Visit note: reception robot for hotel lobbies, clinics and showrooms

The customer is an integrator that loads its own software and sells under its own name. It wants a wheeled indoor greeter with a touchscreen torso, two gesture arms and a head that turns and nods. It expects 200 a year. Its own technicians service the robots on site with hand tools.

**Size and mass**
- 1,530 mm high, head level; at most 700 mm wide with arms down; base within 600 mm; at most 60 kg

**People**
- Portrait touchscreen, 24 inches or more, covering 800 to 1,200 mm above the floor
- A 30 N press on the screen must not rock the robot
- Sees faces 1.2 to 1.7 m high from 0.6 m away; the head turns 45° to each side
- Arms point level and carry nothing. They press with at most 20 N at the fingertips and survive a 50 N sideways tug there

**Driving**
- 0.7 m/s on hard floors, 1:12 ramps and 8 mm door sills
- Stays put on a ramp without power, yet staff can roll it away with a dead battery
- Never drives off a stair
- ISO 13482 is the safety reference

**Power**
- 24 V, 8 hours at 80 W average
- Uses the customer's existing dock: two sprung pads 10 mm square, 250 mm apart, 60 mm above the floor, each meeting a face turned 28° outward; 29.4 V, 8 A. The robot may land 10 mm off sideways

**Service and surroundings**
- Fuses reachable with the robot standing; battery changed in ten minutes
- Dry indoor air, 10 to 35 °C

**Cost**
- Works cost of at most €6,000

We are a mid-sized equipment maker with machining, sheet-metal, printing and assembly shops. Regular suppliers cover castings, mouldings, formed plastics, extrusions, rubber, springs, glass, surface treatment and electronics.

# The design

## What a tall robot on a small base has to survive

I budget 47 kg, but adding up the pieces gives nearer 54 kg, so I calculate with 54 kg, or 530 N.

- **Ramp, 1:12:** 530 × sin 4.8° = 44 N along the slope.
- **Sill, 8 mm:** a 60 mm caster wheel needs 0.93 of its load as thrust. With about 165 N on the leading caster, that is 153 N.
- **Arm tug:** 50 N at 600 mm puts 30 N m on the shoulder.
- **Screen press:** 30 N, up to 1,300 mm above the floor.

## Keeping the driven wheels on the floor

| Layout | Result |
|---|---|
| Two rigid driven wheels, unsprung swivel casters | At a ramp's foot the casters bridge the bend and the driven wheels hang 8 mm clear: no drive, no brake |
| Rigid driven wheels, sprung casters | Keeps its grip, but the body rocks whenever someone touches the screen |
| **Sprung driven wheels, six unsprung swivel casters** | The body stands firm and the wheels follow the floor |

Each hub motor sits in a milled arm with 11 mm of travel up and down. Its spring is compressed 14 mm at 4.9 N/mm, or 69 N. With the unit's own weight, about 100 N presses on each tyre.

The pivot lies 90 mm ahead of the axle and 44 mm above the floor, so forward thrust presses the tyre down. At a grip of 0.7 each tyre gives 70 / (1 − 0.7 × 44/90) = 106 N, or 213 N for both. In reverse the same geometry unloads them, and both give only 104 N.

Four casters beside the wheels would put the front support line, taken at the swivels, 159 mm from the centre and the rear one 127 mm. A fifth and sixth, dead ahead and dead astern, move these to 191 and 185 mm. The driven wheels occupy the sides, where the line stays at 144 mm.

So a fixed acetal skid hangs outside each driven wheel, 11 mm above the floor. An 8 mm sill passes under it with 3 mm to spare, and a ramp's crest, which rises 6 mm between the casters, with 5 mm. Its toe reaches out under the skirt to 270 mm, within the circle that the switching edge sweeps when the robot turns.

Beside the wheels the chassis plate's rim narrows to 9.7 mm. All 530 N on one skid would bend that neck with 530 × 108² × 46 / 154² = 12,000 N mm, or 460 MPa in the bare 4 mm plate. An 8 mm bar welded on top brings it down to about 105 MPa, twist included.

## Stopping, holding and being pushed

Each hub has a spring-applied 5 N m brake. Two give 10 / 0.07 = 143 N against the ramp's 44 N. A yellow quarter-turn knob on the back opens both through Bowden cables, without power, and its switch keeps the drives off meanwhile.

From 1 m/s, 104 N stops 54 kg in 0.26 m. The front drop sensors look 315 mm ahead of the leading caster. Down a 1:12 ramp only 104 − 44 = 60 N is left, and that stop takes 0.45 m: too long. From 0.7 m/s it takes 0.22 m, so the wheel driver must be capped at that speed. A lidar and a floor camera slow the robot near obstacles. The switching edge under the skirt has only 9 mm of travel, so it serves for the last 0.1 m/s. Two relays in series cut the drives.

## A column inside, thin covers outside

Load-bearing shells would need large, stiff mouldings. Instead two 30 × 30 × 2 steel tubes are welded between end plates, and the covers only cover. The robot tips backward at an estimated 86 N on top of the screen, so while it stands free no larger push there can load the column. At its foot, 86 × 1,144 mm over a section modulus of 3,920 mm³ gives 25 MPa. S235 yields at 235.

Two folded ribs lean the 25-inch display back 12°. Its lit area runs from 735 to 1,275 mm above the floor. The camera stands square to the screen, so it looks 12° up and sees from about 1,130 to 1,840 mm at 600 mm.

## Arms that people will pull

Hanging the arm on the servo is cheapest, but the 30 N m tug would go into the gearbox. I give each shoulder its own steel shaft in two 6804 bearings, 27 mm apart. The tug loads each with 30 / 0.027 = 1.1 kN, about half the static rating. An Oldham coupling passes on torque only.

| Axis | Needs | Has, rated / peak |
|---|---|---|
| Each wheel | 1.5 N m on the ramp, 5.4 on the sill | 4 / 10 N m |
| Shoulder | 0.8 kg × 9.81 × 0.3 m = 2.4 N m | 4.5 / 12 N m |
| Head pan | 0.01 kg m² × 10 rad/s² = 0.1 N m to accelerate | 4.5 / 12 N m |
| Head tilt | 0.55 N m if 1.4 kg sits 40 mm off axis | 1.2 / 4 N m |

The servos are current-limited to rated torque. A falling arm then presses with (4.5 + 2.4) / 0.6 = 11.5 N at the fingertips. Pan uses the shoulder's servo and coupling, which saves a part type. The head turns in one 40 mm bore bearing.

## Where tooling money goes at 200 a year

The cost aim rules out injection moulds for pedestal and torso. Vacuum forming needs one-sided tools, and asks for draft and trimmed edges. Moulds are kept for small shells that need bosses and lap joints. The forearm halves fit either arm, so one pair of tools serves both.

| Pieces | Material | Process |
|---|---|---|
| Chassis plate, rim bars, deck, column | S235 | plates and bars laser-cut, tubes sawn; column and rim bars welded; powder coated |
| Ribs, tray, shoulder beam, neck bridge | 5052-H32 | laser-cut; folded where needed |
| Swing arms, pivot blocks | 6061-T6 | milled |
| Bearing housings, neck hub | 6061-T6 | turned |
| Shoulder shafts, coupling discs | C45 | turned, milled |
| Arm spines | 6061-T6 tube | bent |
| Skids | acetal | milled |
| Pedestal, flanks, torso, hatch | ABS | vacuum formed, painted |
| Skirts | ABS sheet | laser-cut, rolled hot |
| Arm and head shells, collar | ABS | injection moulded, painted |
| Hands | resin | printed: curled fingers would need side actions |
| Dock contacts | copper | laser-cut, nickel plated |
| Eye rings, lenses | acrylic | turned |

Bought parts include the hub motors, casters, servos, display, battery, computers, sensors, converters and bearings.

## Leads through a turning neck

Power climbs one column tube, data and the stop button's lead the other. The head's two leads enter a 17 mm window in the hollow neck hub with a slack loop. Pan is limited to 60° each way, so no slip ring is needed. The arms carry no wires. The brake cables hang free between swing arm and pedestal.

## Building it and opening it again

Skids, wheels, casters and springs go on the chassis plate, then the deck draws the springs down. Column, pedestal, front skirt, battery, rear skirt and flanks follow. The shoulder drives and the pan servo are built on their beam, the neck bridge goes on top, and the same four screws bolt both to the column. The torso front arrives with display and electronics on its tray, then come the back, arms and head.

Four screws open a hatch over the branch fuses. The main fuse sits on the battery behind the rear skirt, and the servo fuses are inside the torso. The battery slides out rearward after six screws: four in the rear skirt and two in its strap.

## Check against the brief

| Target | Verdict |
|---|---|
| Height 1,530 mm | Met, head level |
| Width 700 mm | Met: about 615 |
| Base 600 mm | Met: about 542 over switching edge and contacts |
| Mass 60 kg | About 54 by sum; to be weighed |
| Screen size and height | Met: 25 inches, 735 to 1,275 mm |
| 30 N screen press | Estimated to rock at 43 N after reversing; to be tested |
| Faces 1.2 to 1.7 m | Met: about 1,130 to 1,840 mm |
| Head 45° | Met: 60° |
| Arms level | Met: 90° of travel, ending just above level |
| 20 N at fingertips | 11.5 N static; impact at 60°/s, or 0.63 m/s, to be tested, and the arm slowed if it exceeds 20 N |
| 50 N tug | Met at bearings and spine (64 MPa; 6061-T6 yields at about 240); joints to be tested; tipping with the arm level takes about 67 N by the estimate under weak spots; to be tested |
| 0.7 m/s | Met: motors allow 1 m/s |
| 1:12 ramp | Met: about 120 N of forward thrust even at its foot |
| 8 mm sill | Forwards 213 N against 153, to be tested; **missed in reverse**, 104 N. Stiffer springs would help but unload the casters, so the body would lean sooner. Question to the buyer: may the robot turn round and cross sills forwards only? |
| Holds without power | Met: 143 N of braking; grip about 60 N at the ramp's foot against 44 |
| Rolls with a dead battery | Met: hand release |
| Stairs | By sum it stops in time from 0.7 m/s, not from 1 m/s on a ramp; to be tested on dark and shiny floors |
| ISO 13482 | To be assessed |
| 8 h at 80 W | Not shown even when new: 24 × 28 / 80 = 8.4 h at rated capacity, which has to be measured at 10 °C; **missed with an aged pack**: 0.8 × 8.4 = 6.7 h |
| Dock | Faces met: 250 mm apart, 60 mm up; 10 mm off, a pad reaches 10 × cos 28° + 5 = 13.8 of the 16 mm each side. It also sits 10 × sin 28° = 4.7 mm nearer or farther. Question to the buyer: do the pads spring that far? |
| Fuses, battery change | Met for the branch fuses, behind the hatch, and the main fuse, behind the rear skirt; the servo fuses lie behind the torso's back and the column, so reach to be tested; ten minutes to be timed |
| 10 to 35 °C | To be tested; a fan draws air through the torso |
| €6,000 | Not costed, so quotes are needed before release; formed covers, shared forearm tools and one large servo type serve it |

**Weak spots.** Pushed sideways at the shoulder, the robot starts to lean at about 35 N, and on its casters alone it would go over at about 50 N, with nothing in hand over the tug. That is the price of a small base under this height, and guests must not pay it.

The skid's edge lies 121 mm outside the casters' line, so it lands after 11 / 121 = 0.091 rad, or 5°. By then the centre of gravity, an estimated 550 mm up, has moved 50 mm towards a support line that now runs about 225 mm out. That leaves 530 × 0.175 = 93 N m, less 5 for the push of the wheel's spring, so the robot goes over at 88 / 1.32 = 67 N. Whoever pushes harder still upsets it, and that hazard stays open. The brief leaves 30 mm a side for a wider base and about 5 kg for ballast low down; their gain has to be worked out. These are estimates: slow and sudden pulls are to be tested before release.

The battery has only 5% in hand, so an aged pack will fall short of 8 hours. Packs are usually replaced at 80% of their capacity, so this one must start with 80 × 8 / (24 × 0.8) = 33.3, say 34 Ah before any loss in the cold, at about 1 kg more. With the same cells that pack is a fifth larger, and there is no room for it: the pedestal's edge leaves 3 mm above, the tray's ears 3 mm on each side and the navigation computer 9 mm ahead. Denser cells, or a new layout of tray, strap and leads, have to be worked out; the model that follows has the 28 Ah pack.

design.py (build123d, millimetres) builds the pieces and their assembly, and ends with product, the parts list, where each made piece names the folder of its shop programs. Its other words: bodies: what moves as one, the first standing still; joins: how the copies of a body hold; joints: a tree, each at 0 in the pose drawn; stops: copies that meet at the end of a range; rolls: how it runs on the floor; springs: their two ends; cables: drawn only; order: each copy with the way it comes from, and how far; show: about six seconds of the product at work; along: threaded on before the wire is fixed; yearly: how many are made in a year; spec: the ratings, loads, sizes and flows of such a product; drives: what moves each axis; tools: tool points with their payload. Part 1 of 4:

FILE: design.py
"""Reception robot with a touchscreen torso: two braked hub-motor wheels on sprung arms, six casters, two gesture arms, a head that pans and nods."""

from collections import defaultdict, namedtuple
from contextlib import contextmanager
from functools import cache
from math import acos, asin, cos, degrees, radians, sin, sqrt, tan

from build123d import *


# ---- Base and pedestal, outside
BASE_R = 265
COVER_WALL = 3  # formed and rolled ABS covers
SKIRT_Z = 32
SLOT_Z = (101, 133)  # lidar slot; the pedestal starts at its top
SLOT_ANGLE = 65
SLOT_BACK = -BASE_R * cos(radians(SLOT_ANGLE))
NOTCH_W, NOTCH_Z, NOTCH_R = 60, 84, 5
CHEEK_X = 172
SEAM = 0.4
WAIST_Z = 680
COVER_TOP = WAIST_Z - SEAM
# height, half width, half depth
PEDESTAL = [(100, 265, 265), (158, 265, 265), (162, 264.5, 264.5), (166, 262.5, 262.5), (182, 252, 252), (204, 236, 235), (224, 223, 216), (253, 208, 191), (297, 198, 166), (380, 190, 150), (515, 183, 140), (664, 174, 132), (760, 174, 132)]
CREASE_Z = range(152, 174, 3)  # close sections keep the edge between drum and cone crisp
BAND_X = 84
FLANK_Z = 200
FLANK_GAP = 0.3
FLANK_EDGE = [(350, 147), (290, 155), (258, 169), (232, 186), (215, 193), (FLANK_Z, 194)]  # height and half depth along its trimmed corner
FLANK_SCREWS = [(330, 25), (662, 25), (662, -28)]  # height, degrees behind the seam
FLANK_MAGNETS, MAGNET, KEEPER = [(z, behind) for z in (240, 480) for behind in (-55, 55)], (10, 3), (8, 0.25)  # magnets in the pedestal hold its long edges down
FITTING_Z, FITTING_ANGLES = 145, (-79, -74)  # power button and charge socket
HATCH, HATCH_Z, HATCH_OPENING, HATCH_R, HATCH_SCREWS = (260, 160), 420, (226, 124), 10, (112, 71)  # high and wide; in the back, over the fuses and plugs
RELEASE_Z, RELEASE_L, RELEASE_DRUM, RELEASE_TURN = 578, 50, (20, 36), 90  # the knob that opens both wheel brakes by hand
PANEL_HOLE = 22.5  # for stop button and release knob

# ---- Torso, in the screen's frame: x across, y up the screen, z out of the glass
SCREEN_AT, SCREEN_LEAN = (0, -195, 1005), 12
SCREEN = Pos(SCREEN_AT) * Rot(90 - SCREEN_LEAN, 0, 0)
LIT = (311, 553)
GLASS_W, GLASS_Y, GLASS_T, TAPE_T = 374, (-309, 305), 3, 1
FACE_Z = -GLASS_T - TAPE_T
WINDOW_W, WINDOW_H = 174, 29
CAMERA_PANE_D = 20  # in the dark window, before the colour lens: its neutral tint passes 60% of the visible light, and it looks as black as the camera behind it
STRIP_W, STRIP_H = 140, 26
TORSO_HALF, TORSO_EDGE_R, TORSO_DRAFT = 198, 7, 1.5
TORSO_Y = (-320, 404)  # at the seam
BROW_Y, BROW_R = 353, 20
LAP, LAP_T, LAP_L, LAP_Y, LAP_SCREWS = (15, 18), 5, 490, -50, (-220, 0, 220)  # a strip inside each side seam reaches so far ahead and behind
BACK_DEPTH, BACK_LEAN, BACK_FLAT, BACK_ROUND, BACK_FULL = 290, 16, 80, 70, 2.8

# ---- Arms: x along the limb, y outward, z forward
SHOULDER_Z, SHOULDER_X, SHOULDER_GAP = 1318, 238, 2
ARM_BACK, ARM_SPLAY, ELBOW_BEND, WRIST_BEND = 15, 5.5, 34, 12
UPPER_L, FORE_L = 265, 216
SHELL_WALL, SHELL_DRAFT = 2.5, 2  # moulded ABS
LIP, LIP_H, LIP_PLAY = (1.3, 2.4), 2, 0.1  # lap joint of the moulded halves: from and to below the outside
DOME_H, DOME_TIP = 42, -20
# along, inner edge, outer edge, half depth
UPPER_ARM = [(0, -47, 32, 41), (30, -42, 33, 41), (80, -37, 34, 40), (160, -35, 33, 38), (245, -33, 33, 35), (300, -33, 33, 35)]
FOREARM = [(-35, -33, 33, 35), (15, -33, 33, 35), (70, -34, 34, 36), (120, -33, 33, 34), (178, -29, 29, 30), (216, -23, 23, 26), (240, -19, 19, 23)]
ARM_FULL = 2.3
PALM = [(-8, -20, 20, 23), (8, -23, 24, 27), (25, -23, 25, 33), (45, -16, 23, 37), (65, -11, 19, 39), (82, -10, 13, 39), (90, -9, 9, 37), (95, -6, 3, 31)]
# along, outward, forward, radius
FINGERS = [[(66, 4, 24, 9), (92, -2, 27, 9.5), (114, -23, 28, 9), (128, -58, 28, 7)],
           [(68, 4, 8, 8), (96, -1, 7, 9), (121, -19, 8, 8.5), (136, -53, 8, 7)],
           [(68, 4, -9, 8), (94, -1, -12, 8.5), (116, -17, -11, 8), (130, -48, -11, 7)],
           [(64, 4, -24, 8), (88, -1, -29, 7.5), (105, -13, -29, 7.5), (117, -37, -28, 6.5)]]
THUMB = [(16, -2, 5, 14), (36, -13, 24, 15), (58, -27, 38, 12), (80, -42, 44, 10)]

# ---- Neck and head; the head's frame: x across, y up, z forward
COLLAR_D, COLLAR_Z, COLLAR_R = 112, (1381, 1408), 16
TILT_AT = (0, -8, 1470)
PAN_POSE = 4
NECK = Rot(0, 0, PAN_POSE)
HEAD = NECK * Pos(TILT_AT) * Rot(90, 0, 0)
HEAD_HALF, HEAD_EDGE_R = 140, 9
# across, chin, crown, face depth, back depth
HEAD_ROWS = [(-30, -56, 58, 72, 67), (0, -56, 60, 72, 68), (30, -56, 58, 72, 67), (65, -55, 52, 70, 63), (100, -53, 42, 64, 55), (125, -49, 39, 55, 48), (150, -42, 36, 44, 41)]
HEAD_FULL = {"chin": 3, "brow": 4, "back": 2.4}
EYE_X, EYE_Y, EYE_D, PUPIL_D = 65, -10, 34, 20
EAR_Y, EAR_D = -4, 58

# ---- Chassis
CHASSIS_R, CHASSIS_Z, CHASSIS_T = 258, 70, 4
FLOOR_Z = CHASSIS_Z + CHASSIS_T
DECK_R, DECK_Z, DECK_T = 256, 150, 3
DECK_TOP = DECK_Z + DECK_T
POST_D, POST_AT = 20, (110, 55)
RING_R, RING_T, RING_SCREW_R, RING_SCREWS, RING_LAP = 246, 8, 252, (-66, -22, 22, 66), 12
BRACKET, BRACKET_T, BRACKET_ANGLES, BRACKET_SCREW_R, SKIRT_SCREW_Z = (16, 22), 2.5, (-64, -18, 18, 64), (236, 248), 56
BLOCK_R, BLOCK_T, BLOCK_SCREW_R, BLOCK_ANGLES = 238, 10, 249, (-50, 50, 130, 230)
WAIST_RING_W, WAIST_SCREWS = 22, (113, 85)
LIDAR_W, LIDAR_Y, LIDAR_FOOT, LIDAR_HOLES = 58, -229, (86, 36, 2.5), [(x, y) for x in (-38, 38) for y in (-12, 12)]
BAFFLE_T, BAFFLE_SCREWS = 1.5, [(x, -99) for x in (-120, 0, 120)]
BATTERY, BATTERY_Y, TRAY_T, STRAP_W, STRAP_L = (150, 205, 55), 10, 1.5, 80, 36  # a flat pack, 7 x 8 cells lying: it slides out under the pedestal's edge
PAD_T, PAD_SQUEEZE = 5, 1.5
TRAY_SCREW_X, TRAY_TAB, TRAY_TAB_Y, STRAP_SCREW_Z = 88, 20, (28, 228), 90
DOCK_BLOCK, DOCK_R, DOCK_ANGLES, DOCK_SCREW_X = (46, 16, 21), 253, (-28, 28), 17  # one pole on each side of the rear caster
CONTACT, CONTACT_SCREW_X = (32, 14, 6), 10
TERMINAL_POST, LUG_T, LUG_BARREL, SPRING_WASHER = (8, 18), 0.8, (0, -8, 12), (4.3, 9, 1)  # the post stands free in its block, so that the lug is clamped metal to metal
SONAR_Z, SONAR_ANGLES, SONAR_D = 116, (-30, 0, 30), 16
DROP, DROP_SCREW_X, DROP_UP, DROP_PORT_D = (36, 18, 12), 13, 19, 14
DROP_T, DROP_FOOT, DROP_FOOT_SCREW, DROP_SLOT = 2, 18, (11, 11), (30, 44)
# Degrees from straight ahead, dip, and radius of the bracket's bend. The front pair looks through the lidar slot at the floor 315 ahead of the leading caster, and a stop from 1 m/s takes 290;
# the rear pair sees 135 behind the last caster, and a stop from 0.3 m/s, the limit in reverse, takes 35.
DROP_AIMS = {"front": (20, 24, 142), "rear": (139, 35, 175)}
# The switching edge closes after 2 and gives 7 more before the skirt touches: enough to stop from 0.1 m/s, to which lidar and floor camera slow the robot within 300 of anything.
BUMPER_Z, BUMPER_PROUD, BUMPER_ARC, BUMPER_PORT_ANGLE, RAIL_T = (19, 31), 10, 75, -16, 4
SKIRT_VENTS = [s * (52 + 3 * k) for s in (-1, 1) for k in range(6)]
NAV, NAV_AT = (130, 86, 42), (0, -42)
DRIVER, DRIVER_AT = (134, 96, 31), (0, 142)
CONVERTER, CONVERTER_Y = (84, 46, 26), 48
CHASSIS_BOARD = (170, 110)  # upright on the back of the column, behind the hatch
BOARD_T, STANDOFF_L = 1.6, 10
TRUNK_HOLE, DECK_HOLES, DECK_HOLE_D = (52, 34), [(-112, -6), (112, -6), (-108, 194), (108, 194)], 26
PLATE_HOLE_D, BUMPER_LEAD_R, DOCK_LEAD_R = 16, 228, 205
DECK_WINDOW, DECK_WINDOW_Y = (160, 40), 46  # two, covered by the column's foot

# ---- Wheels. The body stands on six unsprung swivel casters near the rim; a spring and its own weight press each drive wheel down with 100 N.
WHEEL_D, WHEEL_W, TRACK = 140, 45, 420
AXLE_D, AXLE_FLATS, AXLE_SEAT = 16, 12, 16.2
SWING_X, SWING_T = 148, 24
PIVOT_Y, PIVOT_Z, PIVOT_D, PIVOT_L, BUSH_D, BOSS_R = -90, 44, 10, 60, 12, 13  # low and ahead of the axle, so that driving forward presses the tyre down
SWING_TOP, SWING_BELLY, SPRING_PAD = 94, 36, (-24, 17)
SWING_RANGE = 7  # 11 up and down: the tyres keep the floor at the foot of a 6 degree ramp and on a 10 sill
CAP_L, CAP_T, CAP_SCREW_Y = 56, 10, 18
CLEVIS_W, CLEVIS_GAP, CLEVIS_FLOOR, CLEVIS_SCREW_X = 24, SWING_T + 2.4, 6, 21.5
SPRING_D, SPRING_WIRE, SPRING_COILS, SPRING_FREE = 22, 2.5, 11, 66  # 4.9 N/mm
SEAT_D, SEAT_T, SEAT_H = 24, 2, 8
BUFFER, BUFFER_STUD, BUMP_Y, DROOP_Y = (15, 15), 8, 38, 54
CASTER_D, CASTER_W, CASTER_TRAIL, CASTER_PLATE, CASTER_HOLES = 60, 36, 18, (70, 50, 2.5), (28, 18)
CASTER_RINGS = [(202, (-38, 0, 38)), (206, (128, 180, 232))]  # radius, and degrees from straight ahead; swivelling, they clear rail and skirt by 5
# A skid outside each wheel catches the body when it is pushed sideways. From its screws: inner side, outer side and toe; then its length, and the heights of sole and toe.
SKID_AT, SKID_X, SKID_L, SKID_Z, SKID_SCREWS = (246, 31), (-8, 8, 24), 32, (11, 28), [(0, -8), (0, 8)]
RIM_BAR = (210, 100, 8)  # stiffens the chassis plate's rim there: inner edge, half length, thickness

# ---- Column and torso frame
TUBE, TUBE_WALL, TUBE_X, END_T = 30, 2, 50, 6
FOOT, CROWN, CROWN_SCREWS = (250, 150), (150, 84), (62, 27)
BEAM_Z, BEAM_T, BEAM_X, BEAM_Y, UPRIGHT_R = 1240, 6, 178, (-62, 42), 38
TUBE_Z = (DECK_TOP + END_T, BEAM_Z - END_T)
BOLT_SPACER, TIE_Z, LOOM_Z, TRUNK_X = (10, 30), (380, 620), 270, 32  # the spacer carries a rib bolt's pull across the tube
FRAME_T = 3
RIB_X, RIB_TOP, RIB_BOLTS, RIB_FLANGE, RIB_SCREW = TUBE_X + TUBE / 2, 1195, (780, 1130), 27, 15
RIB_FOOT, RIB_FOOT_SCREWS = (-130, 105), (-78, 65)
WAIST_EDGE = [(190, -176), (190, -70), (182, 10), (166, 72), (139, 116), (100, 134)]
TRAY_Z, TRAY_W, TRAY_Y, TRAY_SCREW_Y = -30, 376, (-262, 304), (-200, 140)
PANEL, PANEL_Y, PANEL_T, VESA = (325, 572), -4.5, 14, 100
VESA_Z, VESA_PIN = TRAY_Z + 3, (5, 8)  # the display floats 2 each way on four shoulder screws, so that only its tape sets its depth
SHELL_BLOCK, SHELL_BLOCKS = (20, 30), [(x, y) for x in (-177, 177) for y in (-245, 0, 245)]
ANDROID, ANDROID_AT = (102, 146), (0, -160)
AMPLIFIER, AMPLIFIER_AT = (50, 70), (140, -105)
JOINT_BOARD, JOINT_BOARD_AT = (104, 76), (0, 135)
MICS, MICS_Y, MIC_X, SENSOR_SCREW_X, SENSOR_PORT_Y, SENSOR_PORT_D = (130, 14), 294, (-54, -18, 18, 54), 30, -2, 16
CAMERA, CAMERA_Y = (90, 20, 20), 319
FLOOR_CAMERA, FLOOR_TAB = (76, 20, 12), (-275.5, 62, -42.5)  # where the tray is bent, by how much, and how far along the tab it stands: it sees the floor from 70 to 1700 ahead
FLOOR_WINDOW_Z, FLOOR_WINDOW_D, FLOOR_PANE = -52, 48, (56, 2)
DISPLAY_PORT = (0, 0)
BACK_SCREW_Y, GRILLE_Y, GRILLE_SCREWS, GRILLE_PITCH, GRILLE_D, STOP_Y = (115, 340, 555), (175, 270, 470), 30.75, 13, 9, 612

# ---- Servo joints
SERVO, SERVO_AXIS, SERVO_HOLES, HORN_TOP, DRIVE_PIN_R, PIN_D = (78, 43, 54), 21.5, [(x, y) for x in (-16, 51) for y in (-16, 16)], 5.5, 7, 3
SHAFT_GAP, SERVO_PLATE_T, SERVO_PILOT = 12, 4, 28
PIN_L, DISC_D, DISC_T, DISC_SLOT, DISC_FLOAT = 8, 25, 5, 3.05, 1  # Oldham coupling: it takes up 1 of offset and 0.75 of height each way
HUB_PIN_L = 10  # the neck hub is aluminium, so its two drive pins stand out as far as the others and sit deeper
HUB_PIN_DEPTH = HUB_PIN_L - PIN_L / 2
SHOULDER_RANGE, PAN_RANGE, TILT_RANGE, OVERRUN = (-20, 90), 60, 15, 5
HOUSING_D, HOUSING_L, HOUSING_SCREW_R, SPACER_L = 68, 46, 29, 20
SHOULDER_BEARING, NECK_BEARING = (20, 32, 7), (40, 52, 7)  # 6804 and 6808
SHAFT_X = BEAM_X - HOUSING_L - SERVO_PLATE_T + SHAFT_GAP
SHAFT_SEAT = BEAM_X - SHAFT_X
SHAFT_HEAD, SHAFT_L, SHAFT_BORE, SHAFT_NECK = 28, 114, 8, (23.5, 9)
SHOULDER_PIN, NECK_PIN, STOP_REACH = (6, 28), (4, 10), (10, 5)  # hardened stop pins, and how far each stands out
SPINE_D, SPINE_WALL, SPINE_R, SPINE_ENDS = 18, 3, 72, (8, 10)
UPPER_SCREWS, FORE_SCREWS, WRIST_SCREW = (70, 210), (55, 160), -12
SPIGOT, SPIGOT_NOSE = (24, 28), 5
HUB_Z = BEAM_Z + BEAM_T + SERVO[2] + SHAFT_GAP
YOKE_Z = COLLAR_Z[0] + SHELL_WALL + 0.1  # the hub reaches through the collar's floor, so that the yoke is bolted metal to metal
HUB_L, HUB_TOP_D, HUB_LEDGE_D, HUB_BORE, HUB_FLOOR, HUB_SCREW_R = YOKE_Z - HUB_Z, 46, 50, 28, 9, 18.5
HUB_WINDOW_Z, HUB_WINDOW_D = 18, 17  # with its grommet in, it passes a four-way plug
BRIDGE_Z, BRIDGE_X, BRIDGE_W = 1342, 48, 84
NECK_HOUSING_D, NECK_HOUSING_L, NECK_SCREW_R, STOP_RING_T = 80, 10, 34, 4
HUB_SEAT = BRIDGE_Z + NECK_HOUSING_L - HUB_Z
YOKE_X, YOKE_BASE, YOKE_R, HORN_SCREW_R, HORN_PILOT, HORN_PLAY = 27, 52, 14, 8, 6, 0.1
TILT_SERVO, TILT_AXIS, TILT_SCREWS = (47, 34, 62), 17, (15, 10)
HEAD_FRAME_T, HEAD_FRAME_X, HEAD_FRAME_BACK, FACE_SCREWS, SCALP_SCREW_X = 2, 48, -40, (22, 23), 60
HEAD_FRAME_Z = TILT_SERVO[2] - TILT_AXIS
NECK_OPENING = (68, 34)
EYE_BOARD, EYE_BOARD_Z, EYE_SCREW_X, EYE_SEAT_Z, EYE_FRONT_Z = (58, 40), 52, 24, 62, 72
EAR_NECK = 40

# ---- Sockets on the maker's boards
CHASSIS_PORTS = {"battery": (62, 45), "wheels": (-62, 45), "logic": (38, 45), "servos": (-38, 45), "charge": (-76, 26), "dock": (-78, -2), "jack": (-78, -18), "right brake": (-78, -35),
                 "release": (78, 38), "stop": (78, 8), "wheel bus": (78, -6), "left brake": (78, -20), "bumper": (78, -33), "computer": (17, -48),
                 "sonar 1": (-33, -48), "sonar 2": (-17, -48), "sonar 3": (33, -48), "drop 1": (-64, -48), "drop 2": (-49, -48), "drop 3": (49, -48), "drop 4": (64, -48)}
JOINT_PORTS = {"servo supply": (-30, -27), "computer": (30, -29), "left shoulder": (-36, 28), "pan": (-12, 28), "tilt": (12, 28), "right shoulder": (36, 28), "eyes": (40, 0)}
EYE_PORTS = {"feed": (0, -13), "link": (0, 13)}

PITCH = {3: 0.5, 4: 0.7, 5: 0.8, 6: 1, 8: 1.25}
CLEAR = {3: 3.4, 4: 4.5, 5: 5.5, 6: 6.6, 8: 9}  # ISO 273, medium
CLINCH_HOLE = {3: 4.2, 4: 5.4, 5: 6.4}
LEAD_IN, PIN_LEAD_IN = 0.5, 0.4
PRESS = 0.02  # interference of dowels and bushes
BEARING_FIT = 0.01  # k6 for the inner rings; the outer ones slide into H7
SHOULDER_IN_SCREEN = (SCREEN.inverse() * Pos(0, 0, SHOULDER_Z)).position
TORSO_SEAM_Z = SHOULDER_IN_SCREEN.Z  # the seam runs through the shoulder axis
TORSO_BACK = SCREEN * Plane((0, 0, TORSO_SEAM_Z), (0, 1, 0), (0, 0, -1)).location
SPINE_FLAT = Plane((TORSO_Y[0], 0, BACK_DEPTH), (0, -1, 0), (sin(radians(BACK_LEAN)), 0, cos(radians(BACK_LEAN)))).location  # on the back shell
BACK = TORSO_BACK * SPINE_FLAT
UP = (Align.CENTER, Align.CENTER, Align.MIN)
DOWN = (Align.CENTER, Align.CENTER, Align.MAX)
CUT = Mode.SUBTRACT


# ======== Features
def place(origin, z=(0, 0, 1), x=None):
    return Plane(origin=origin, x_dir=x, z_dir=z).location


def point(frame, *xyz):
    return (frame * Pos(*xyz)).position


def axis_of(frame, *xyz):
    return point(frame, *(xyz or (0, 0, 1))) - frame.position


def listed(vector):
    return [round(v, 4) for v in vector]


def four(x, y, about=(0, 0)):
    return [(about[0] + i * x, about[1] + j * y) for i in (-1, 1) for j in (-1, 1)]


def pair(x, y):
    return [(x, y), (-x, y)]


def around(r, angles):
    return [(r * cos(radians(a)), r * sin(radians(a))) for a in angles]


def radial(angle, z, r=BASE_R):
    """A place on the base's wall, that many degrees from straight ahead, with z pointing out."""
    return Rot(0, 0, angle) * Pos(0, -r, z) * Rot(90, 0, 0)


def holes(points, d):
    """Round holes in the sketch at hand."""
    with Locations(*points):
        Circle(d / 2, mode=CUT)


def window(at, w, h, r):
    with Locations(at):
        RectangleRounded(w, h, r, mode=CUT)


def block(at, size, mode=Mode.ADD):
    with Locations(at):
        Box(*size, align=UP, mode=mode)


def rod(at, d, length, mode=Mode.ADD):
    with Locations(at):
        Cylinder(d / 2, length, align=UP, mode=mode)


def taper_pin(at, d, length, draft=0.5, mode=Mode.ADD):
    """A moulded boss or hole that widens from d as it runs along z."""
    with Locations(at):
        Cone(d / 2, d / 2 + length * tan(radians(draft)), length, align=UP, mode=mode)


def turned(profile, mode=Mode.ADD):
    """Revolves (diameter, z) corners about z."""
    with BuildSketch(Plane.XZ) as section:
        with BuildLine():
            Polyline([(d / 2, z) for d, z in profile], close=True)
        make_face()
    revolve(section.sketch, Axis.Z, mode=mode)


Bore = namedtuple("Bore", "at d depth kind", defaults=["through"])  # at: its mouth, z pointing out; kind: through, flat, ream, seat (reamed, with a lead-in), tap (blind) or tap through


def drilled(bores):
    patterns = defaultdict(list)
    for at, *size in bores:
        patterns[tuple(size)].append(at)
    for (d, depth, kind), places in patterns.items():
        with Locations(*places):
            Cylinder(d / 2, depth, align=DOWN, mode=CUT)
            if kind == "tap":
                Cylinder((d - PITCH[d]) / 2, depth + 3 * PITCH[d], align=DOWN, mode=CUT)
            if kind == "seat":
                Cone(d / 2, d / 2 + PIN_LEAD_IN, PIN_LEAD_IN, align=DOWN, mode=CUT)


def bend_r(t):
    """The inner radius that 5052-H32 bears."""
    return t * (1 if t < 3 else 1.25 if t < 6 else 1.5)


def folded(corners, t):
    """The section of a sheet along the corners of its centre line."""
    ways = [(Vector(b) - Vector(a)).normalized() for a, b in zip(corners, corners[1:])]
    left = [Vector(-w.Y, w.X) for w in ways]
    shifts = [left[0], *((a + b) / (1 + a.dot(b)) for a, b in zip(left, left[1:])), left[-1]]
    sides = {s: [Vector(c) + n * (s * t / 2) for c, n in zip(corners, shifts)] for s in (1, -1)}
    face = Face(Wire.make_polygon(sides[1] + sides[-1][::-1]))
    for s, side in sides.items():
        for corner, a, b in zip(side[1:], ways, ways[1:]):
            face = face.fillet_2d(bend_r(t) + t * (s * a.cross(b).Z < 0), [face.vertices().sort_by_distance(corner)[0]])
    return face


def flange(a, b, reach, t):
    """A flange on the edge a to b of a sheet that lies to its left, from z = 0 to t; it ends at z = reach."""
    along, out = Vector(b) - Vector(a), bend_r(t) + t / 2
    section = folded([(-1, t / 2), (out, t / 2), (out, reach)], t)
    add(Solid.extrude(Plane(a, (along.Y, -along.X, 0), -along) * section, along))


def stop_notch(r, d, first, last, mode=CUT):
    """Room for a radial stop pin between two angles, in the sketch at hand."""
    corners = [Vector(c) for c in around(r, (first, (first + last) / 2, last))]
    add(Face(Wire([Edge.make_line((0, 0), corners[0]), Edge.make_three_point_arc(*corners), Edge.make_line(corners[2], (0, 0))])), mode=mode)
    for angle in (first, last):
        with Locations(Rot(0, 0, angle) * Pos(r / 2, 0)):
            Rectangle(r, d, mode=mode)


# ======== Sculpted surfaces
def flow(rows, x):
    """The sizes at x, on smooth curves that pass through the rows and never overshoot them."""
    rates = [[(v - u) / (b[0] - a[0]) for u, v in zip(a[1:], b[1:])] for a, b in zip(rows, rows[1:])]
    slopes = [rates[0], *([2 * p * q / (p + q) if p * q > 0 else 0 for p, q in zip(a, b)] for a, b in zip(rates, rates[1:])), rates[-1]]
    k = min(max(sum(r[0] <= x for r in rows) - 1, 0), len(rows) - 2)
    h = rows[k + 1][0] - rows[k][0]
    t = (x - rows[k][0]) / h
    return [(1 + 2 * t) * (1 - t) ** 2 * a + t * (1 - t) ** 2 * h * p + t * t * (3 - 2 * t) * b + t * t * (t - 1) * h * q
            for a, b, p, q in zip(rows[k][1:], rows[k + 1][1:], slopes[k], slopes[k + 1])]


def oval(angle, full):
    """A point of the unit oval: 2 is a circle, 4 nearly square."""
    c, s = cos(radians(angle)), sin(radians(angle))
    r = (abs(c) ** full + abs(s) ** full) ** (-1 / full)
    return r * c, r * s


def arch(x, y0, y1, depth, angle, full=2, draft=0, crown=None):
    """A point of the section at x, which rises from y1 (angle 0) to its depth over the crown and falls to y0 (180)."""
    crown = (y0 + y1) / 2 if crown is None else crown
    c, s = oval(angle, full)
    half = y1 - crown if c > 0 else crown - y0
    return Vector(x, crown + (half - depth * s * tan(radians(draft))) * c, depth * s)


def inward(surface, s, angle):
    along, across = surface(s + 1e-3, angle) - surface(s - 1e-3, angle), surface(s, angle + 0.1) - surface(s, angle - 0.1)
    return along.cross(across).normalized()


def hull(surface, wall=0, span=(0, 1), rows=44, taper=0, close=()):
    """The solid above z = 0 under a surface(s, angle), or under the one that lies a wall further in; taper drafts its flat ends."""
    even, sections = [span[0] + (span[1] - span[0]) * i / rows for i in range(rows + 1)], []
    for s in sorted([*close, *(s for s in even if all(abs(s - c) > 0.4 / rows for c in close))]):
        points = [surface(s, a) + inward(surface, s, a) * wall for a in (k * 7.5 - 7.5 for k in range(27))]
        if s in (even[0], even[-1]):
            x = sum(p.X for p in points) / len(points)
            points = [Vector(x, p.Y, p.Z) for p in points]
        points = [Vector(p.X * (1 - taper * p.Z), p.Y, p.Z) for p in points]
        sections.append(Wire([Edge.make_spline(points, parameters=list(range(27))), Edge.make_line(points[-1], points[0])]))
    return Solid.make_loft(sections).split(Plane.XY)


def pedestal_height(s):
    return SLOT_Z[1] + SEAM + (COVER_TOP - SLOT_Z[1] - SEAM) * (0.3 * s + (1.4 * s * s - 0.7 * s ** 3) * (s > 0))


def pedestal_station(z):
    low, high = -0.2, 1.1
    for _ in range(30):
        low, high = (low, mid) if pedestal_height(mid := (low + high) / 2) > z else (mid, high)
    return low


CREASE = [pedestal_station(z) for z in CREASE_Z]


def pedestal_surface(s, angle):
    half, depth = flow(PEDESTAL, z := pedestal_height(s))
    return arch(z, -half, half, depth, angle)


def flank_surface(s, angle):
    depth, half = flow(PEDESTAL, z := pedestal_height(s))
    return arch(z, -half, half, depth, angle)


def back_depth(y):
    return BACK_DEPTH - (y - TORSO_Y[0]) * tan(radians(BACK_LEAN))


def torso_back_surface(s, angle):
    """Flat down the spine, rounded to the sides, and rolled over at the top."""
    start, roll = 0.7, TORSO_Y[1] - BACK_ROUND
    if s < start:
        u = 1 - s / start
        y, rise = roll - (roll - TORSO_Y[0]) * (0.45 * u + 1.1 * u * u - 0.55 * u ** 3), 1
    else:
        c, rise = oval(90 - 87 * (s - start) / (1 - start), BACK_FULL)
        y = roll + BACK_ROUND * c
    depth = back_depth(y) * rise
    y -= depth * tan(radians(TORSO_DRAFT)) * max(y - roll, 0) ** 2 / BACK_ROUND ** 2
    half = TORSO_HALF - TORSO_EDGE_R + sqrt(TORSO_EDGE_R ** 2 - max(y - TORSO_Y[1] + TORSO_EDGE_R, 0) ** 2)
    side, turn = (1, angle) if angle < 90 else (-1, 180 - angle)
    if turn > 67.5:
        return Vector(y, side * BACK_FLAT * (90 - turn) / 22.5, depth)
    point = arch(y, 2 * BACK_FLAT - half, half, depth, turn * 90 / 67.5, BACK_FULL, TORSO_DRAFT)
    return Vector(y, side * point.Y, point.Z)


def upper_arm_surface(s, angle):
    start = 0.35
    if s > start:
        u = (s - start) / (1 - start)
        x = (UPPER_L + 16) * (0.4 * u + 0.6 * u * u)
        return arch(x, *flow(UPPER_ARM, x), angle, ARM_FULL, SHELL_DRAFT)
    c, f = oval(8 + 82 * s / start, 2)
    y0, y1, depth = UPPER_ARM[0][1:]
    return arch(-DOME_H * c, DOME_TIP + (y0 - DOME_TIP) * f, DOME_TIP + (y1 - DOME_TIP) * f, depth * f, angle, ARM_FULL, SHELL_DRAFT)


def forearm_surface(s, angle):
    x = -16 + (FORE_L + 20) * s
    return arch(x, *flow(FOREARM, x), angle, ARM_FULL, SHELL_DRAFT)


def head_point(s, angle, front):
    """From ear to ear, with a rounded edge at each end."""
    u, start, edge = abs(2 * s - 1), 0.68, 0
    if u < start:
        x = (HEAD_HALF - HEAD_EDGE_R) * (1.7 * u / start - 0.7 * (u / start) ** 2.2)
    else:
        c, f = oval(82 * (u - start) / (1 - start), 2)
        x, edge = HEAD_HALF - HEAD_EDGE_R * (1 - f), HEAD_EDGE_R * (1 - c)
    chin, crown, face, back = flow(HEAD_ROWS, x)
    full = HEAD_FULL["back" if not front else "brow" if angle < 90 else "chin"]
    return arch(x if s > 0.5 else -x, chin + edge, crown - edge, (face if front else back) - edge, angle, full, SHELL_DRAFT, EAR_Y)


def face_surface(s, angle):
    return head_point(s, angle, True)


def scalp_surface(s, angle):
    return head_point(s, angle, False)


# ======== Covers of base and pedestal
def upright(facing):
    """The frame of a pedestal cover: x up, z the way it faces."""
    return place((0, 0, 0), facing, (0, 0, 1))


def flank_screw(side, z, behind, lift=0):
    """Where a flank's screw meets the pedestal, z pointing out."""
    s, angle, frame = pedestal_station(z), 90 + side * behind, upright((side, 0, 0))
    return frame * place(flank_surface(s, angle), -inward(flank_surface, s, angle)) * Pos(0, 0, lift)


def on_the_back(z, x, lift=0):
    """A place on the pedestal's back, z pointing out."""
    s, angle = pedestal_station(z), degrees(acos(x / flow(PEDESTAL, z)[0]))
    across = pedestal_surface(s, angle - 0.1) - pedestal_surface(s, angle + 0.1)
    return upright((0, 1, 0)) * place(pedestal_surface(s, angle), -inward(pedestal_surface, s, angle), across) * Pos(0, 0, lift)


HATCH_SEATS = [on_the_back(z, x) for z, x in four(*HATCH_SCREWS, (HATCH_Z, 0))]
RELEASE = on_the_back(RELEASE_Z, 0)


def pedestal_bores(front):
    frame = upright((0, -1 if front else 1, 0)).inverse()
    bores = [Bore(frame * flank_screw(side, z, behind, 1), 4, 6) for side in (1, -1) for z, behind in FLANK_SCREWS if (behind < 0) == front]
    bores += [Bore(frame * flank_screw(side, z, behind, 1), MAGNET[0] + 0.1, 6) for side in (1, -1) for z, behind in FLANK_MAGNETS if (behind < 0) == front]
    if front:
        return bores + [Bore(frame * radial(a, FITTING_Z, BASE_R + 1), 12.2, 8) for a in FITTING_ANGLES]
    return bores + [Bore(frame * RELEASE * Pos(0, 0, 1), PANEL_HOLE, 8), *(Bore(frame * at * Pos(0, 0, 1), 4, 6) for at in HATCH_SEATS)]


def hatch_opening():
    with BuildSketch() as s:
        with Locations((HATCH_Z, 0)):
            RectangleRounded(*HATCH_OPENING, HATCH_R)
    return s.sketch


def pedestal_hull(*inner):
    return hull(pedestal_surface, *inner, close=CREASE)


@cache
def pedestal_shell():
    with BuildPart() as p:
        add(pedestal_hull())
        add(pedestal_hull(COVER_WALL, (-0.02, 1.01)), mode=CUT)
        split(bisect_by=Plane.XY.offset(SEAM / 2))
    return p.part


@cache
def make_pedestal(front):
    with BuildPart() as p:
        add(pedestal_shell())
        drilled(pedestal_bores(front))
        if not front:
            extrude(hatch_opening(), BASE_R, dir=(0, 0, 1), mode=CUT)
    return p.part


HATCH_BORES = [Bore(upright((0, 1, 0)).inverse() * at * Pos(0, 0, 5), CLEAR[3], 7) for at in HATCH_SEATS]


def hatch_hull(lift, over):
    """The pedestal's back, lifted, from somewhat below the hatch to as far above it."""
    return hull(pedestal_surface, -lift, [pedestal_station(HATCH_Z + s * (HATCH[0] / 2 + over)) for s in (-1, 1)], 20)


@cache
def make_hatch():  # lies on the pedestal as the flanks do
    with BuildPart() as p:
        add(hatch_hull(FLANK_GAP + COVER_WALL, 15))
        add(hatch_hull(FLANK_GAP, 20), mode=CUT)
        block((HATCH_Z, 0, 0), (*HATCH, BASE_R), Mode.INTERSECT)
        drilled(HATCH_BORES)
    return p.part


def flank_bores(side):
    return [Bore(upright((side, 0, 0)).inverse() * flank_screw(side, z, behind, 5), CLEAR[3], 7) for z, behind in FLANK_SCREWS]


def flank_outline():
    with BuildSketch() as outline:
        with BuildLine():
            Polyline((COVER_TOP, 0), (COVER_TOP, FLANK_EDGE[0][1]), FLANK_EDGE[0], FLANK_EDGE[1])
            ThreePointArc(*FLANK_EDGE[1:4])
            ThreePointArc(*FLANK_EDGE[3:])
            Line(FLANK_EDGE[-1], (FLANK_Z, 0))
            mirror(about=Plane.XZ)
        make_face()
    return outline.sketch


@cache
def flank_shell():
    with BuildPart() as p:
        add(hull(flank_surface, -FLANK_GAP - COVER_WALL, (0.18, 1.01), 36))
        add(hull(flank_surface, -FLANK_GAP, (0.16, 1.02), 36), mode=CUT)
        extrude(Pos(0, 0, BAND_X) * flank_outline(), BASE_R, dir=(0, 0, 1), mode=Mode.INTERSECT)
    return p.part


@cache
def make_flank(side):
    with BuildPart() as p:
        add(flank_shell())
        drilled(flank_bores(side))
    return p.part


SKIRT_ARC = 90 - degrees(SEAM / 2 / BASE_R)
NOTCH_ARC = degrees(asin(NOTCH_W / 2 / BASE_R))
DOCK_Z = CHASSIS_Z - DOCK_BLOCK[2] / 2
# middle and half width in degrees, and two heights: for the dock contacts, the rear drop sensors' beams and the vents
REAR_OPENINGS = [*((a, 4.8, DOCK_Z - 9, DOCK_Z + 9) for a in DOCK_ANGLES), *((s * (180 - DROP_AIMS["rear"][0]), 3.3, 104, 126) for s in (1, -1)), *((a, 0.5, 80, 120) for a in SKIRT_VENTS)]
REAR_SKIRT_BORES = [*(Bore(radial(a, SONAR_Z, BASE_R + 1), SONAR_D, 8) for a in SONAR_ANGLES), *(Bore(radial(a, SKIRT_SCREW_Z, BASE_R + 1), CLEAR[4], 6) for a in BRACKET_ANGLES)]


def wall_arc(middle, half, z0, z1, over=0, mode=Mode.ADD):
    """A stretch of the skirt's wall, so many degrees to each side of its middle."""
    with BuildSketch(Plane.XZ.rotated((0, 0, middle - half - 90))) as section:
        with Locations((BASE_R - COVER_WALL / 2, (z0 + z1) / 2)):
            Rectangle(COVER_WALL + over, z1 - z0)
    revolve(section.sketch, Axis.Z, 2 * half, mode=mode)


@cache
def make_front_skirt():
    with BuildPart() as p:
        wall_arc(0, SKIRT_ARC, SKIRT_Z, SLOT_Z[1])
        wall_arc(0, SLOT_ANGLE, SLOT_Z[0], SLOT_Z[1] + 1, 2, CUT)
        wall_arc(0, NOTCH_ARC, NOTCH_Z, SLOT_Z[1], 2, CUT)
        fillet(p.edges().filter_by(GeomType.LINE).filter_by_position(Axis.Z, NOTCH_Z - 0.1, NOTCH_Z + 0.1), NOTCH_R)
    return p.part


@cache
def make_rear_skirt():
    with BuildPart() as p:
        wall_arc(0, SKIRT_ARC, SKIRT_Z, SLOT_Z[1])
        for opening in REAR_OPENINGS:
            wall_arc(*opening, 2, CUT)
        drilled(REAR_SKIRT_BORES)
    return p.part


@cache
def make_skirt_ring():  # holds the front skirt; its ends reach past the seams and line the rear skirt up
    with BuildPart() as p:
        with BuildSketch():
            Circle(BASE_R - COVER_WALL - 0.05)
            Circle(RING_R, mode=CUT)
            split(bisect_by=Plane.XZ.offset(-RING_LAP))
            holes(around(RING_SCREW_R, [a - 90 for a in RING_SCREWS]), CLEAR[4])
        extrude(amount=RING_T)
    return p.part


RAIL_R, RAIL_Z = BASE_R - COVER_WALL - 0.05, (BUMPER_Z[0], CHASSIS_Z - RING_T)
BUMPER_PORT = radial(BUMPER_PORT_ANGLE, sum(BUMPER_Z) / 2, RAIL_R)
RAIL_BORES = [Bore(BUMPER_PORT * Pos(0, 0, 1), 6, RAIL_T + 2)]


@cache
def make_bumper_rail():  # the switching edge's rigid back, solvent-welded to the front skirt and its ring
    with BuildPart() as p:
        with BuildSketch(Plane.XZ.rotated((0, 0, -BUMPER_ARC - 90))):
            with Locations((RAIL_R, RAIL_Z[0])):
                Rectangle(RAIL_T, RAIL_Z[1] - RAIL_Z[0], align=(Align.MAX, Align.MIN))
        revolve(axis=Axis.Z, revolution_arc=2 * BUMPER_ARC)
        drilled(RAIL_BORES)
    return p.part


BRACKET_R = BASE_R - COVER_WALL - 0.15


@cache
def make_skirt_bracket():  # hangs under the chassis plate for a screw of the rear skirt
    t = BRACKET_T
    with BuildPart() as p:
        with BuildSketch(Plane.YZ):
            add(folded([(BRACKET_SCREW_R[0] - 7, -t / 2), (BRACKET_R - t / 2, -t / 2), (BRACKET_R - t / 2, -BRACKET[1])], t))
        extrude(amount=BRACKET[0] / 2, both=True)
        drilled([*(Bore(Pos(0, r, 0), CLEAR[4], t) for r in BRACKET_SCREW_R), Bore(place((0, BRACKET_R, SKIRT_SCREW_Z - CHASSIS_Z), (0, 1, 0)), CLINCH_HOLE[4], t)])
    return p.part


@cache
def make_rim_block():
    with BuildPart() as p:
        with BuildSketch():
            with Locations((BLOCK_R - BLOCK_SCREW_R, 0)):
                Rectangle(40, 50, align=(Align.MIN, Align.CENTER))
            with Locations((-BLOCK_SCREW_R, 0)):
                Circle(BASE_R - COVER_WALL - 0.05, mode=Mode.INTERSECT)
            holes([(0, 0)], CLEAR[4])
        extrude(amount=BLOCK_T)
    return p.part


@cache
def make_waist_ring():
    half, depth = (v - COVER_WALL - 0.08 for v in PEDESTAL[-1][1:])
    with BuildPart() as p:
        with BuildSketch():
            Ellipse(half, depth)
            Ellipse(half - WAIST_RING_W, depth - WAIST_RING_W, mode=CUT)
            split(bisect_by=Plane.XZ.offset(4))
            holes(four(*WAIST_SCREWS)[::2], 5)
        extrude(amount=RING_T)
    return p.part


@cache
def make_slot_cheek(side):
    """Floor and back wall of one end of the lidar slot."""
    floor = 8
    with BuildPart() as p:
        block((CHEEK_X + 50, SLOT_BACK - 50, -floor), (100, 100, floor))
        block((CHEEK_X + 50, SLOT_BACK + 1.5, -floor), (100, 3, floor + SLOT_Z[1] - SLOT_Z[0]))
        Cylinder(BASE_R - COVER_WALL - 0.05, 100, mode=Mode.INTERSECT)
        if side < 0:
            mirror(about=Plane.YZ, mode=Mode.REPLACE)
    return p.part


# ======== Torso
def torso_bores(frame):
    """Half holes on the seam for the shoulder shafts and the neck."""
    shoulders = [Bore(frame.inverse() * place((s * (TORSO_HALF + 1), 0, SHOULDER_Z), (s, 0, 0)), SHAFT_HEAD + 4, 10, "flat") for s in (1, -1)]
    return [*shoulders, Bore(frame.inverse() * Pos(0, 0, COLLAR_Z[0]), HUB_LEDGE_D + 6, 22, "flat")]


@cache
def torso_front_outside():
    depth, lean = FACE_Z - TORSO_SEAM_Z, tan(radians(TORSO_DRAFT))
    with BuildPart() as p:
        with BuildSketch(Plane.YZ) as side:
            with BuildLine():
                Polyline((BROW_Y, FACE_Z), (TORSO_Y[0] + depth * lean, FACE_Z), (TORSO_Y[0], TORSO_SEAM_Z), (TORSO_Y[1], TORSO_SEAM_Z))
                TangentArc((TORSO_Y[1], TORSO_SEAM_Z), (BROW_Y, FACE_Z), tangent=(-lean, 1))
            make_face()
            fillet(side.vertices().group_by(Axis.Y)[-1].sort_by(Axis.X)[-1], BROW_R)
            fillet(side.vertices().group_by(Axis.Y)[-1].sort_by(Axis.X)[0], TORSO_EDGE_R + 1)
        extrude(amount=TORSO_HALF + 5, both=True)
        with BuildSketch(Plane.XZ):
            with Locations((0, TORSO_SEAM_Z)):
                Trapezoid(2 * TORSO_HALF, depth + 5, 90 - TORSO_DRAFT, align=(Align.CENTER, Align.MIN))
        extrude(amount=2 * TORSO_Y[1], both=True, mode=Mode.INTERSECT)
        fillet([e for e in p.edges() if abs(e.center().X) > GLASS_W / 2 and e.center().Z > TORSO_SEAM_Z + 1], TORSO_EDGE_R)
    return p.part


def torso_front_openings():  # behind the glass, the dark window and the pale strip
    with BuildSketch() as s:
        with Locations((0, PANEL_Y)):
            RectangleRounded(PANEL[0] + 4, PANEL[1] + 4, 4)
        with Locations((0, CAMERA_Y)):
            RectangleRounded(CAMERA[0] - 10, CAMERA[1], 4)
        with Locations(*[(x, MICS_Y) for x in MIC_X]):
            Circle(4)
    return s.sketch


DRAFT_LEAN = tan(radians(TORSO_DRAFT))
FLOOR_WINDOW = place((0, TORSO_Y[0] + (FLOOR_WINDOW_Z - TORSO_SEAM_Z) * DRAFT_LEAN, FLOOR_WINDOW_Z), (0, -1, DRAFT_LEAN))  # in the underside
TORSO_FRONT_BORES = [*torso_bores(SCREEN), Bore(FLOOR_WINDOW * Pos(0, 0, 1), FLOOR_WINDOW_D, COVER_WALL + 3, "flat")]


@cache
def make_floor_window():
    with BuildPart() as p:
        Cylinder(FLOOR_PANE[0] / 2, FLOOR_PANE[1], align=UP)
    return p.part


# Seen along the seam: x ahead, y outward. It follows the draft of both shells, and is bevelled to lead the back one on.
LAP_SECTION = [(LAP[0], -LAP[0] * DRAFT_LEAN), (0, 0), (2 - LAP[1], -LAP[1] * DRAFT_LEAN - 0.2), (-LAP[1], -2), (-LAP[1], -LAP_T), (LAP[0], -LAP_T)]
LAP_SEATS = [place((-LAP[1] / 2, -LAP[1] / 2 * DRAFT_LEAN, z), (-DRAFT_LEAN, 1, 0)) for z in LAP_SCREWS]
LAP_BORES = [Bore(at, 4, LAP_T) for at in LAP_SEATS]
LAPS = [SCREEN * place((s * (TORSO_HALF - COVER_WALL), LAP_Y, TORSO_SEAM_Z), (0, s, 0), (0, 0, 1)) for s in (1, -1)]
SEAM_SCREWS = [lap * at * Pos(0, 0, COVER_WALL) for lap in LAPS for at in LAP_SEATS]


@cache
def make_seam_strip():
    with BuildPart() as p:
        with BuildSketch():
            Polygon(*LAP_SECTION, align=None)
        extrude(amount=LAP_L / 2, both=True)
        drilled(LAP_BORES)
    return p.part


@cache
def make_torso_front():
    with BuildPart() as p:
        add(torso_front_outside())
        offset(amount=-COVER_WALL, openings=p.faces().sort_by(Axis.Z)[0])
        split(bisect_by=Plane.XY.offset(TORSO_SEAM_Z + SEAM / 2))
        extrude(torso_front_openings(), 2 * COVER_WALL - FACE_Z, dir=(0, 0, -1), mode=CUT)
        drilled(TORSO_FRONT_BORES)
    return p.part


GRILLE = [(0, 0), *around(GRILLE_PITCH, range(0, 360, 60)), *around(2 * GRILLE_PITCH, range(0, 360, 30))]  # over each speaker and the fan
BACK_SCREWS = [(s * (RIB_X - RIB_SCREW + FRAME_T), y) for s in (1, -1) for y in BACK_SCREW_Y]


def torso_back_bores():
    screws = BACK_SCREWS + [xy for y in GRILLE_Y for xy in four(GRILLE_SCREWS, GRILLE_SCREWS, (0, y))]
    plain = [*((xy, CLEAR[4]) for xy in screws), *(((x, y + middle), GRILLE_D) for middle in GRILLE_Y for x, y in GRILLE), ((0, STOP_Y), PANEL_HOLE)]
    sides = [Bore(TORSO_BACK.inverse() * at * Pos(0, 0, 1), CLEAR[3], COVER_WALL + 2) for at in SEAM_SCREWS]
    return [*torso_bores(TORSO_BACK), *sides, *(Bore(SPINE_FLAT * Pos(*xy, 1), d, 7) for xy, d in plain)]


@cache
def make_torso_back():
    with BuildPart() as p:
        add(hull(torso_back_surface))
        add(hull(torso_back_surface, COVER_WALL, (-0.01, 1)), mode=CUT)
        split(bisect_by=Plane.XY.offset(SEAM / 2))
        drilled(torso_back_bores())
    return p.part


def glass_outline(inset=0):
    with BuildSketch() as s:
        with Locations((0, sum(GLASS_Y) / 2)):
            RectangleRounded(GLASS_W - 2 * inset, GLASS_Y[1] - GLASS_Y[0] - 2 * inset, 5 - inset)
        window((0, GLASS_Y[1]), STRIP_W + 0.6 + 2 * inset, 2 * STRIP_H + 0.6 + 2 * inset, 2)
    return s.sketch


@cache
def make_glass_tape():  # an open frame of foam tape under the glass
    with BuildPart() as p:
        with BuildSketch():
            add(glass_outline(1))
            window((0, PANEL_Y), PANEL[0] + 6, PANEL[1] + 6, 4)
        extrude(amount=TAPE_T)
    return p.part


@cache
def make_sensor_window():
    with BuildPart() as p:
        with BuildSketch():
            RectangleRounded(WINDOW_W, WINDOW_H - SEAM, 1.5)
            holes([(0, CAMERA_Y - GLASS_Y[1] - WINDOW_H / 2)], CAMERA_PANE_D + 0.2)
        extrude(amount=-FACE_Z)
    return p.part


@cache
def make_camera_pane():
    with BuildPart() as p:
        Cylinder(CAMERA_PANE_D / 2, -FACE_Z, align=UP)
    return p.part


STRIP_RIM, STRIP_T, SOUND_HOLE = 3.5, 2, 2


@cache
def make_strip_frame():
    with BuildPart() as p:
        with BuildSketch():
            RectangleRounded(STRIP_W, STRIP_H, 2)
            window((0, 0), STRIP_W - 2 * STRIP_RIM, STRIP_H - 2 * STRIP_RIM, 1)
        extrude(amount=-FACE_Z)
    return p.part


@cache
def make_strip_panel():
    with BuildPart() as p:
        with BuildSketch():
            RectangleRounded(STRIP_W - 2 * STRIP_RIM - SEAM, STRIP_H - 2 * STRIP_RIM - SEAM, 1)
            holes([(x, MICS_Y - GLASS_Y[1] + STRIP_H / 2) for x in MIC_X], SOUND_HOLE)  # sound holes
        extrude(amount=STRIP_T)
    return p.part


@cache
def make_microphone_gasket():  # keeps the fan and the speakers out of the sound ducts
    with BuildPart() as p:
        with BuildSketch():
            RectangleRounded(*MICS, 5)
            holes([(x, 0) for x in MIC_X], 7)
        extrude(amount=PAD_T)
    return p.part


SHELL_BLOCK_H = FACE_Z - COVER_WALL - TRAY_Z
SHELL_BLOCK_BORES = [Bore(Pos(0, 0, SHELL_BLOCK_H), 5, 11, "flat")]

@cache
def make_shell_block():
    with BuildPart() as p:
        Box(*SHELL_BLOCK, SHELL_BLOCK_H, align=UP)
        drilled(SHELL_BLOCK_BORES)
    return p.part


# ======== Moulded shells: each is its outside less its inside, and is drawn from the mould along z
def beyond(origin, normal, mode):
    """All that lies just past a plane."""
    with Locations(place(origin, normal, (0, 1, 0))):
        Box(130, 130, 50, align=UP, mode=mode)


def rim_of(solid):
    """Its faces on the parting plane."""
    return Sketch(solid.faces().filter_by(Plane.XY).filter_by_position(Axis.Z, -0.01, 0.01))


def lap_lip(shell, body):
    """A front half's lip, wherever it has a rim; body gives the solid that lies so far below its outside."""
    with BuildPart() as p:
        extrude((rim_of(body(LIP[0])) - rim_of(body(LIP[1]))) & rim_of(shell), LIP_H, dir=(0, 0, -1))
    return p.part


def lap_rebate(body):
    """A back half's room for the lip."""
    extrude(rim_of(body(LIP[0] - LIP_PLAY)), LIP_H + 2 * LIP_PLAY, dir=(0, 0, 1))


def mitre(way, front=True):
    """The elbow's seam halves its bend."""
    return Vector(way * cos(radians(ELBOW_BEND / 2)), 0, sin(radians(ELBOW_BEND / 2)) * (1 if front else -1))


def screw_cups(stations):
    for x in stations:
        taper_pin((x, 0, SPINE_D / 2 + 3), 9, 40, 1, CUT)
        rod((x, 0, 4), CLEAR[4], SPINE_D / 2, CUT)


def spine_bosses(stations, front, surface_depth):
    """Bosses with saddles hold the spine between the halves; the screws go in from behind"""
    for x in stations:
        taper_pin((x, 0, SPINE_D / 2 - 2), 8 if front else 13, 40, 0.5 if front else 1, CUT)
        rod(place((x - 10, 0, 0), (1, 0, 0)), SPINE_D, 20)
        if front:
            with Locations((x, 0, 5)):
                Cone(1.75, 1.55, surface_depth(x) - SHELL_WALL - 5.5, align=UP)


ARM_FLAT = Rot(0, 0, -ARM_SPLAY) * Pos(0, TORSO_HALF + SHOULDER_GAP - SHOULDER_X, 0)  # where the shoulder faces the torso
ARM_FLAT_CUT = ARM_FLAT * Rot(90 - TORSO_DRAFT, 0, 0)


@cache
def upper_arm_outside(front):
    with BuildPart() as p:
        add(hull(upper_arm_surface, rows=36))
        block(ARM_FLAT_CUT, (300, 120, 40), CUT)
        if front:
            beyond((UPPER_L - SEAM / 2, 0, 0), mitre(1), CUT)
        else:
            screw_cups(UPPER_SCREWS)
    return p.part


@cache
def upper_arm_body(wall):
    with BuildPart() as p:
        add(hull(upper_arm_surface, wall, (0, 1.01), 36))
        block(ARM_FLAT_CUT * Pos(0, 0, -wall), (300, 120, 40), CUT)
    return p.part


@cache
def upper_arm_inside(front):
    with BuildPart() as p:
        add(upper_arm_body(SHELL_WALL))
        if not front:
            lap_rebate(upper_arm_body)
        rod(ARM_FLAT * Rot(90, 0, 0) * Pos(0, 0, -8), SHAFT_HEAD + 0.4, 12)
        spine_bosses(UPPER_SCREWS, front, lambda x: flow(UPPER_ARM, x)[2])
        beyond((UPPER_L - SEAM / 2, 0, 0), mitre(1, front), CUT if front else Mode.ADD)
        split(bisect_by=Plane.XY)
    return p.part


@cache
def make_upper_arm(front, mirrored):
    with BuildPart() as p:
        add(upper_arm_outside(front))
        add(upper_arm_inside(front), mode=CUT)
        if front:
            add(lap_lip(p.part, upper_arm_body))
        if mirrored:
            mirror(about=Plane.XZ, mode=Mode.REPLACE)
    return p.part


@cache
def forearm_outside(front):
    with BuildPart() as p:
        add(hull(forearm_surface, rows=20))
        beyond((FORE_L, 0, 0), (1, 0, tan(radians(SHELL_DRAFT))), CUT)
        if front:
            beyond((SEAM / 2, 0, 0), mitre(-1), CUT)
        else:
            screw_cups(FORE_SCREWS)
    return p.part


@cache
def forearm_body(wall):
    return hull(forearm_surface, wall, (-0.01, 1.01), 20)


@cache
def forearm_inside(front):
    with BuildPart() as p:
        add(forearm_body(SHELL_WALL))
        if not front:
            lap_rebate(forearm_body)
        spine_bosses(FORE_SCREWS, front, lambda x: flow(FOREARM, x)[2])
        beyond((FORE_L, 0, 0), (1, 0, tan(radians(SHELL_DRAFT))), CUT)
        beyond((SEAM / 2, 0, 0), mitre(-1, front), CUT if front else Mode.ADD)
        split(bisect_by=Plane.XY)
    return p.part


@cache
def make_forearm(front):
    with BuildPart() as p:
        add(forearm_outside(front))
        add(forearm_inside(front), mode=CUT)
        if front:
            add(lap_lip(p.part, forearm_body))
    return p.part


HEAD_TAPER = tan(radians(TORSO_DRAFT)) / HEAD_HALF
EYES = [(s * EYE_X, EYE_Y) for s in (1, -1)]
EYE_SCREWS = [(x + s * EYE_SCREW_X, y) for x, y in EYES for s in (1, -1)]


@cache
def head_outside(front):
    with BuildPart() as p:
        add(hull(face_surface if front else scalp_surface, taper=HEAD_TAPER))
        if front:
            for x, y in EYES:
                taper_pin((x, y, EYE_SEAT_Z - 1), EYE_D + 0.1, 15, mode=CUT)
        else:
            for s in (1, -1):
                taper_pin((s * SCALP_SCREW_X, 0, SHELL_WALL - HEAD_FRAME_BACK), 8.5, 30, 1, CUT)
                rod((s * SCALP_SCREW_X, 0, -1 - HEAD_FRAME_BACK), CLEAR[4], 5, CUT)
    return p.part


@cache
def head_body(wall, front=True):
    return hull(face_surface if front else scalp_surface, wall, taper=HEAD_TAPER)


@cache
def head_inside(front):
    with BuildPart() as p:
        add(head_body(SHELL_WALL, front))
        if front:
            for x, y in EYES:
                taper_pin((x, y, EYE_SEAT_Z), EYE_D + 3.6, 15, 1, CUT)
            posts = [(xy, HEAD_FRAME_Z + HEAD_FRAME_T, 7, 2.8) for xy in four(*FACE_SCREWS)] + [(xy, EYE_BOARD_Z + BOARD_T, 5.8, 2.3) for xy in EYE_SCREWS]
            for (x, y), z, d, pilot in posts:
                taper_pin((x, y, z), d, 30, mode=CUT)
                with Locations((x, y, z - 1)):
                    Cone(pilot / 2 + 0.05, pilot / 2 - 0.12, flow(HEAD_ROWS, abs(x))[2] - SHELL_WALL - z, align=UP)
        else:
            lap_rebate(head_body)
            for s in (1, -1):
                taper_pin((s * SCALP_SCREW_X, 0, -HEAD_FRAME_BACK), 12.5, 30, 1, CUT)
        for s in (1, -1):
            rod(place((s * (HEAD_HALF - 8), EAR_Y, 0), (s, 0, 0)), EAR_NECK + 0.4, 12)
        with BuildSketch(Plane.XZ.offset(35)):
            with Locations((0, -1)):
                Trapezoid(NECK_OPENING[0] + 2, NECK_OPENING[1] + 1, 90 - SHELL_DRAFT, align=(Align.CENTER, Align.MIN))
        extrude(amount=25)
        split(bisect_by=Plane.XY)
    return p.part


@cache
def make_head(front):
    with BuildPart() as p:
        add(head_outside(front))
        add(head_inside(front), mode=CUT)
        if front:
            add(lap_lip(p.part, head_body))
    return p.part


COLLAR_H = COLLAR_Z[1] - COLLAR_Z[0]
HUB_SCREWS, YOKE_PINS = around(HUB_SCREW_R, (45, 135, 225, 315)), pair(HUB_SCREW_R, 0)


def bowl(wall):
    with BuildPart() as p:
        Cone(COLLAR_D / 2 - wall, COLLAR_D / 2 - wall - (COLLAR_H - wall) * tan(radians(SHELL_DRAFT)), COLLAR_H - wall, align=UP)
        fillet(p.edges().sort_by(Axis.Z)[-1], COLLAR_R - wall)
    return p.part


@cache
def collar_outside():
    with BuildPart() as p:
        add(bowl(0))
        rod((0, 0, COLLAR_H - 4), HUB_TOP_D + 0.4, 5, CUT)
    return p.part


def collar_inside():
    return bowl(SHELL_WALL)


@cache
def make_collar():
    with BuildPart() as p:
        add(collar_outside())
        add(collar_inside(), mode=CUT)
    return p.part


# ======== Hands, eyes and ears
def digit(rows):
    """A finger: round sections along a curve, closed by a dome."""
    path = Edge.make_spline([r[:3] for r in rows])
    radii = [(k / (len(rows) - 1), r[3]) for k, r in enumerate(rows)]
    tip = rows[-1][3]
    run = path.length - tip
    stations = [(run * (1.6 * k / 9 - 0.6 * (k / 9) ** 2), 1) for k in range(10)] + [(run + tip * sin(radians(a)), cos(radians(a))) for a in (22, 42, 60, 76)]
    rings = [(path @ (d / path.length), path % (d / path.length), flow(radii, d / path.length)[0] * f) for d, f in stations]
    return Solid.make_loft([Wire.make_circle(r, Plane(at, x_dir=way.cross(Vector(0, 0, 1)), z_dir=way)) for at, way, r in rings])


def palm(wall, first, last):
    with BuildPart() as p:
        for k in range(13):
            x = first + (last - first) * sin(radians(k * 7)) / sin(radians(84))
            y0, y1, half = flow(PALM, x)
            with BuildSketch(Plane.YZ.offset(x)):
                with Locations(((y0 + y1) / 2, 0)):
                    Ellipse(half - wall, (y1 - y0) / 2 - wall, rotation=90)
        loft()
    return p.part
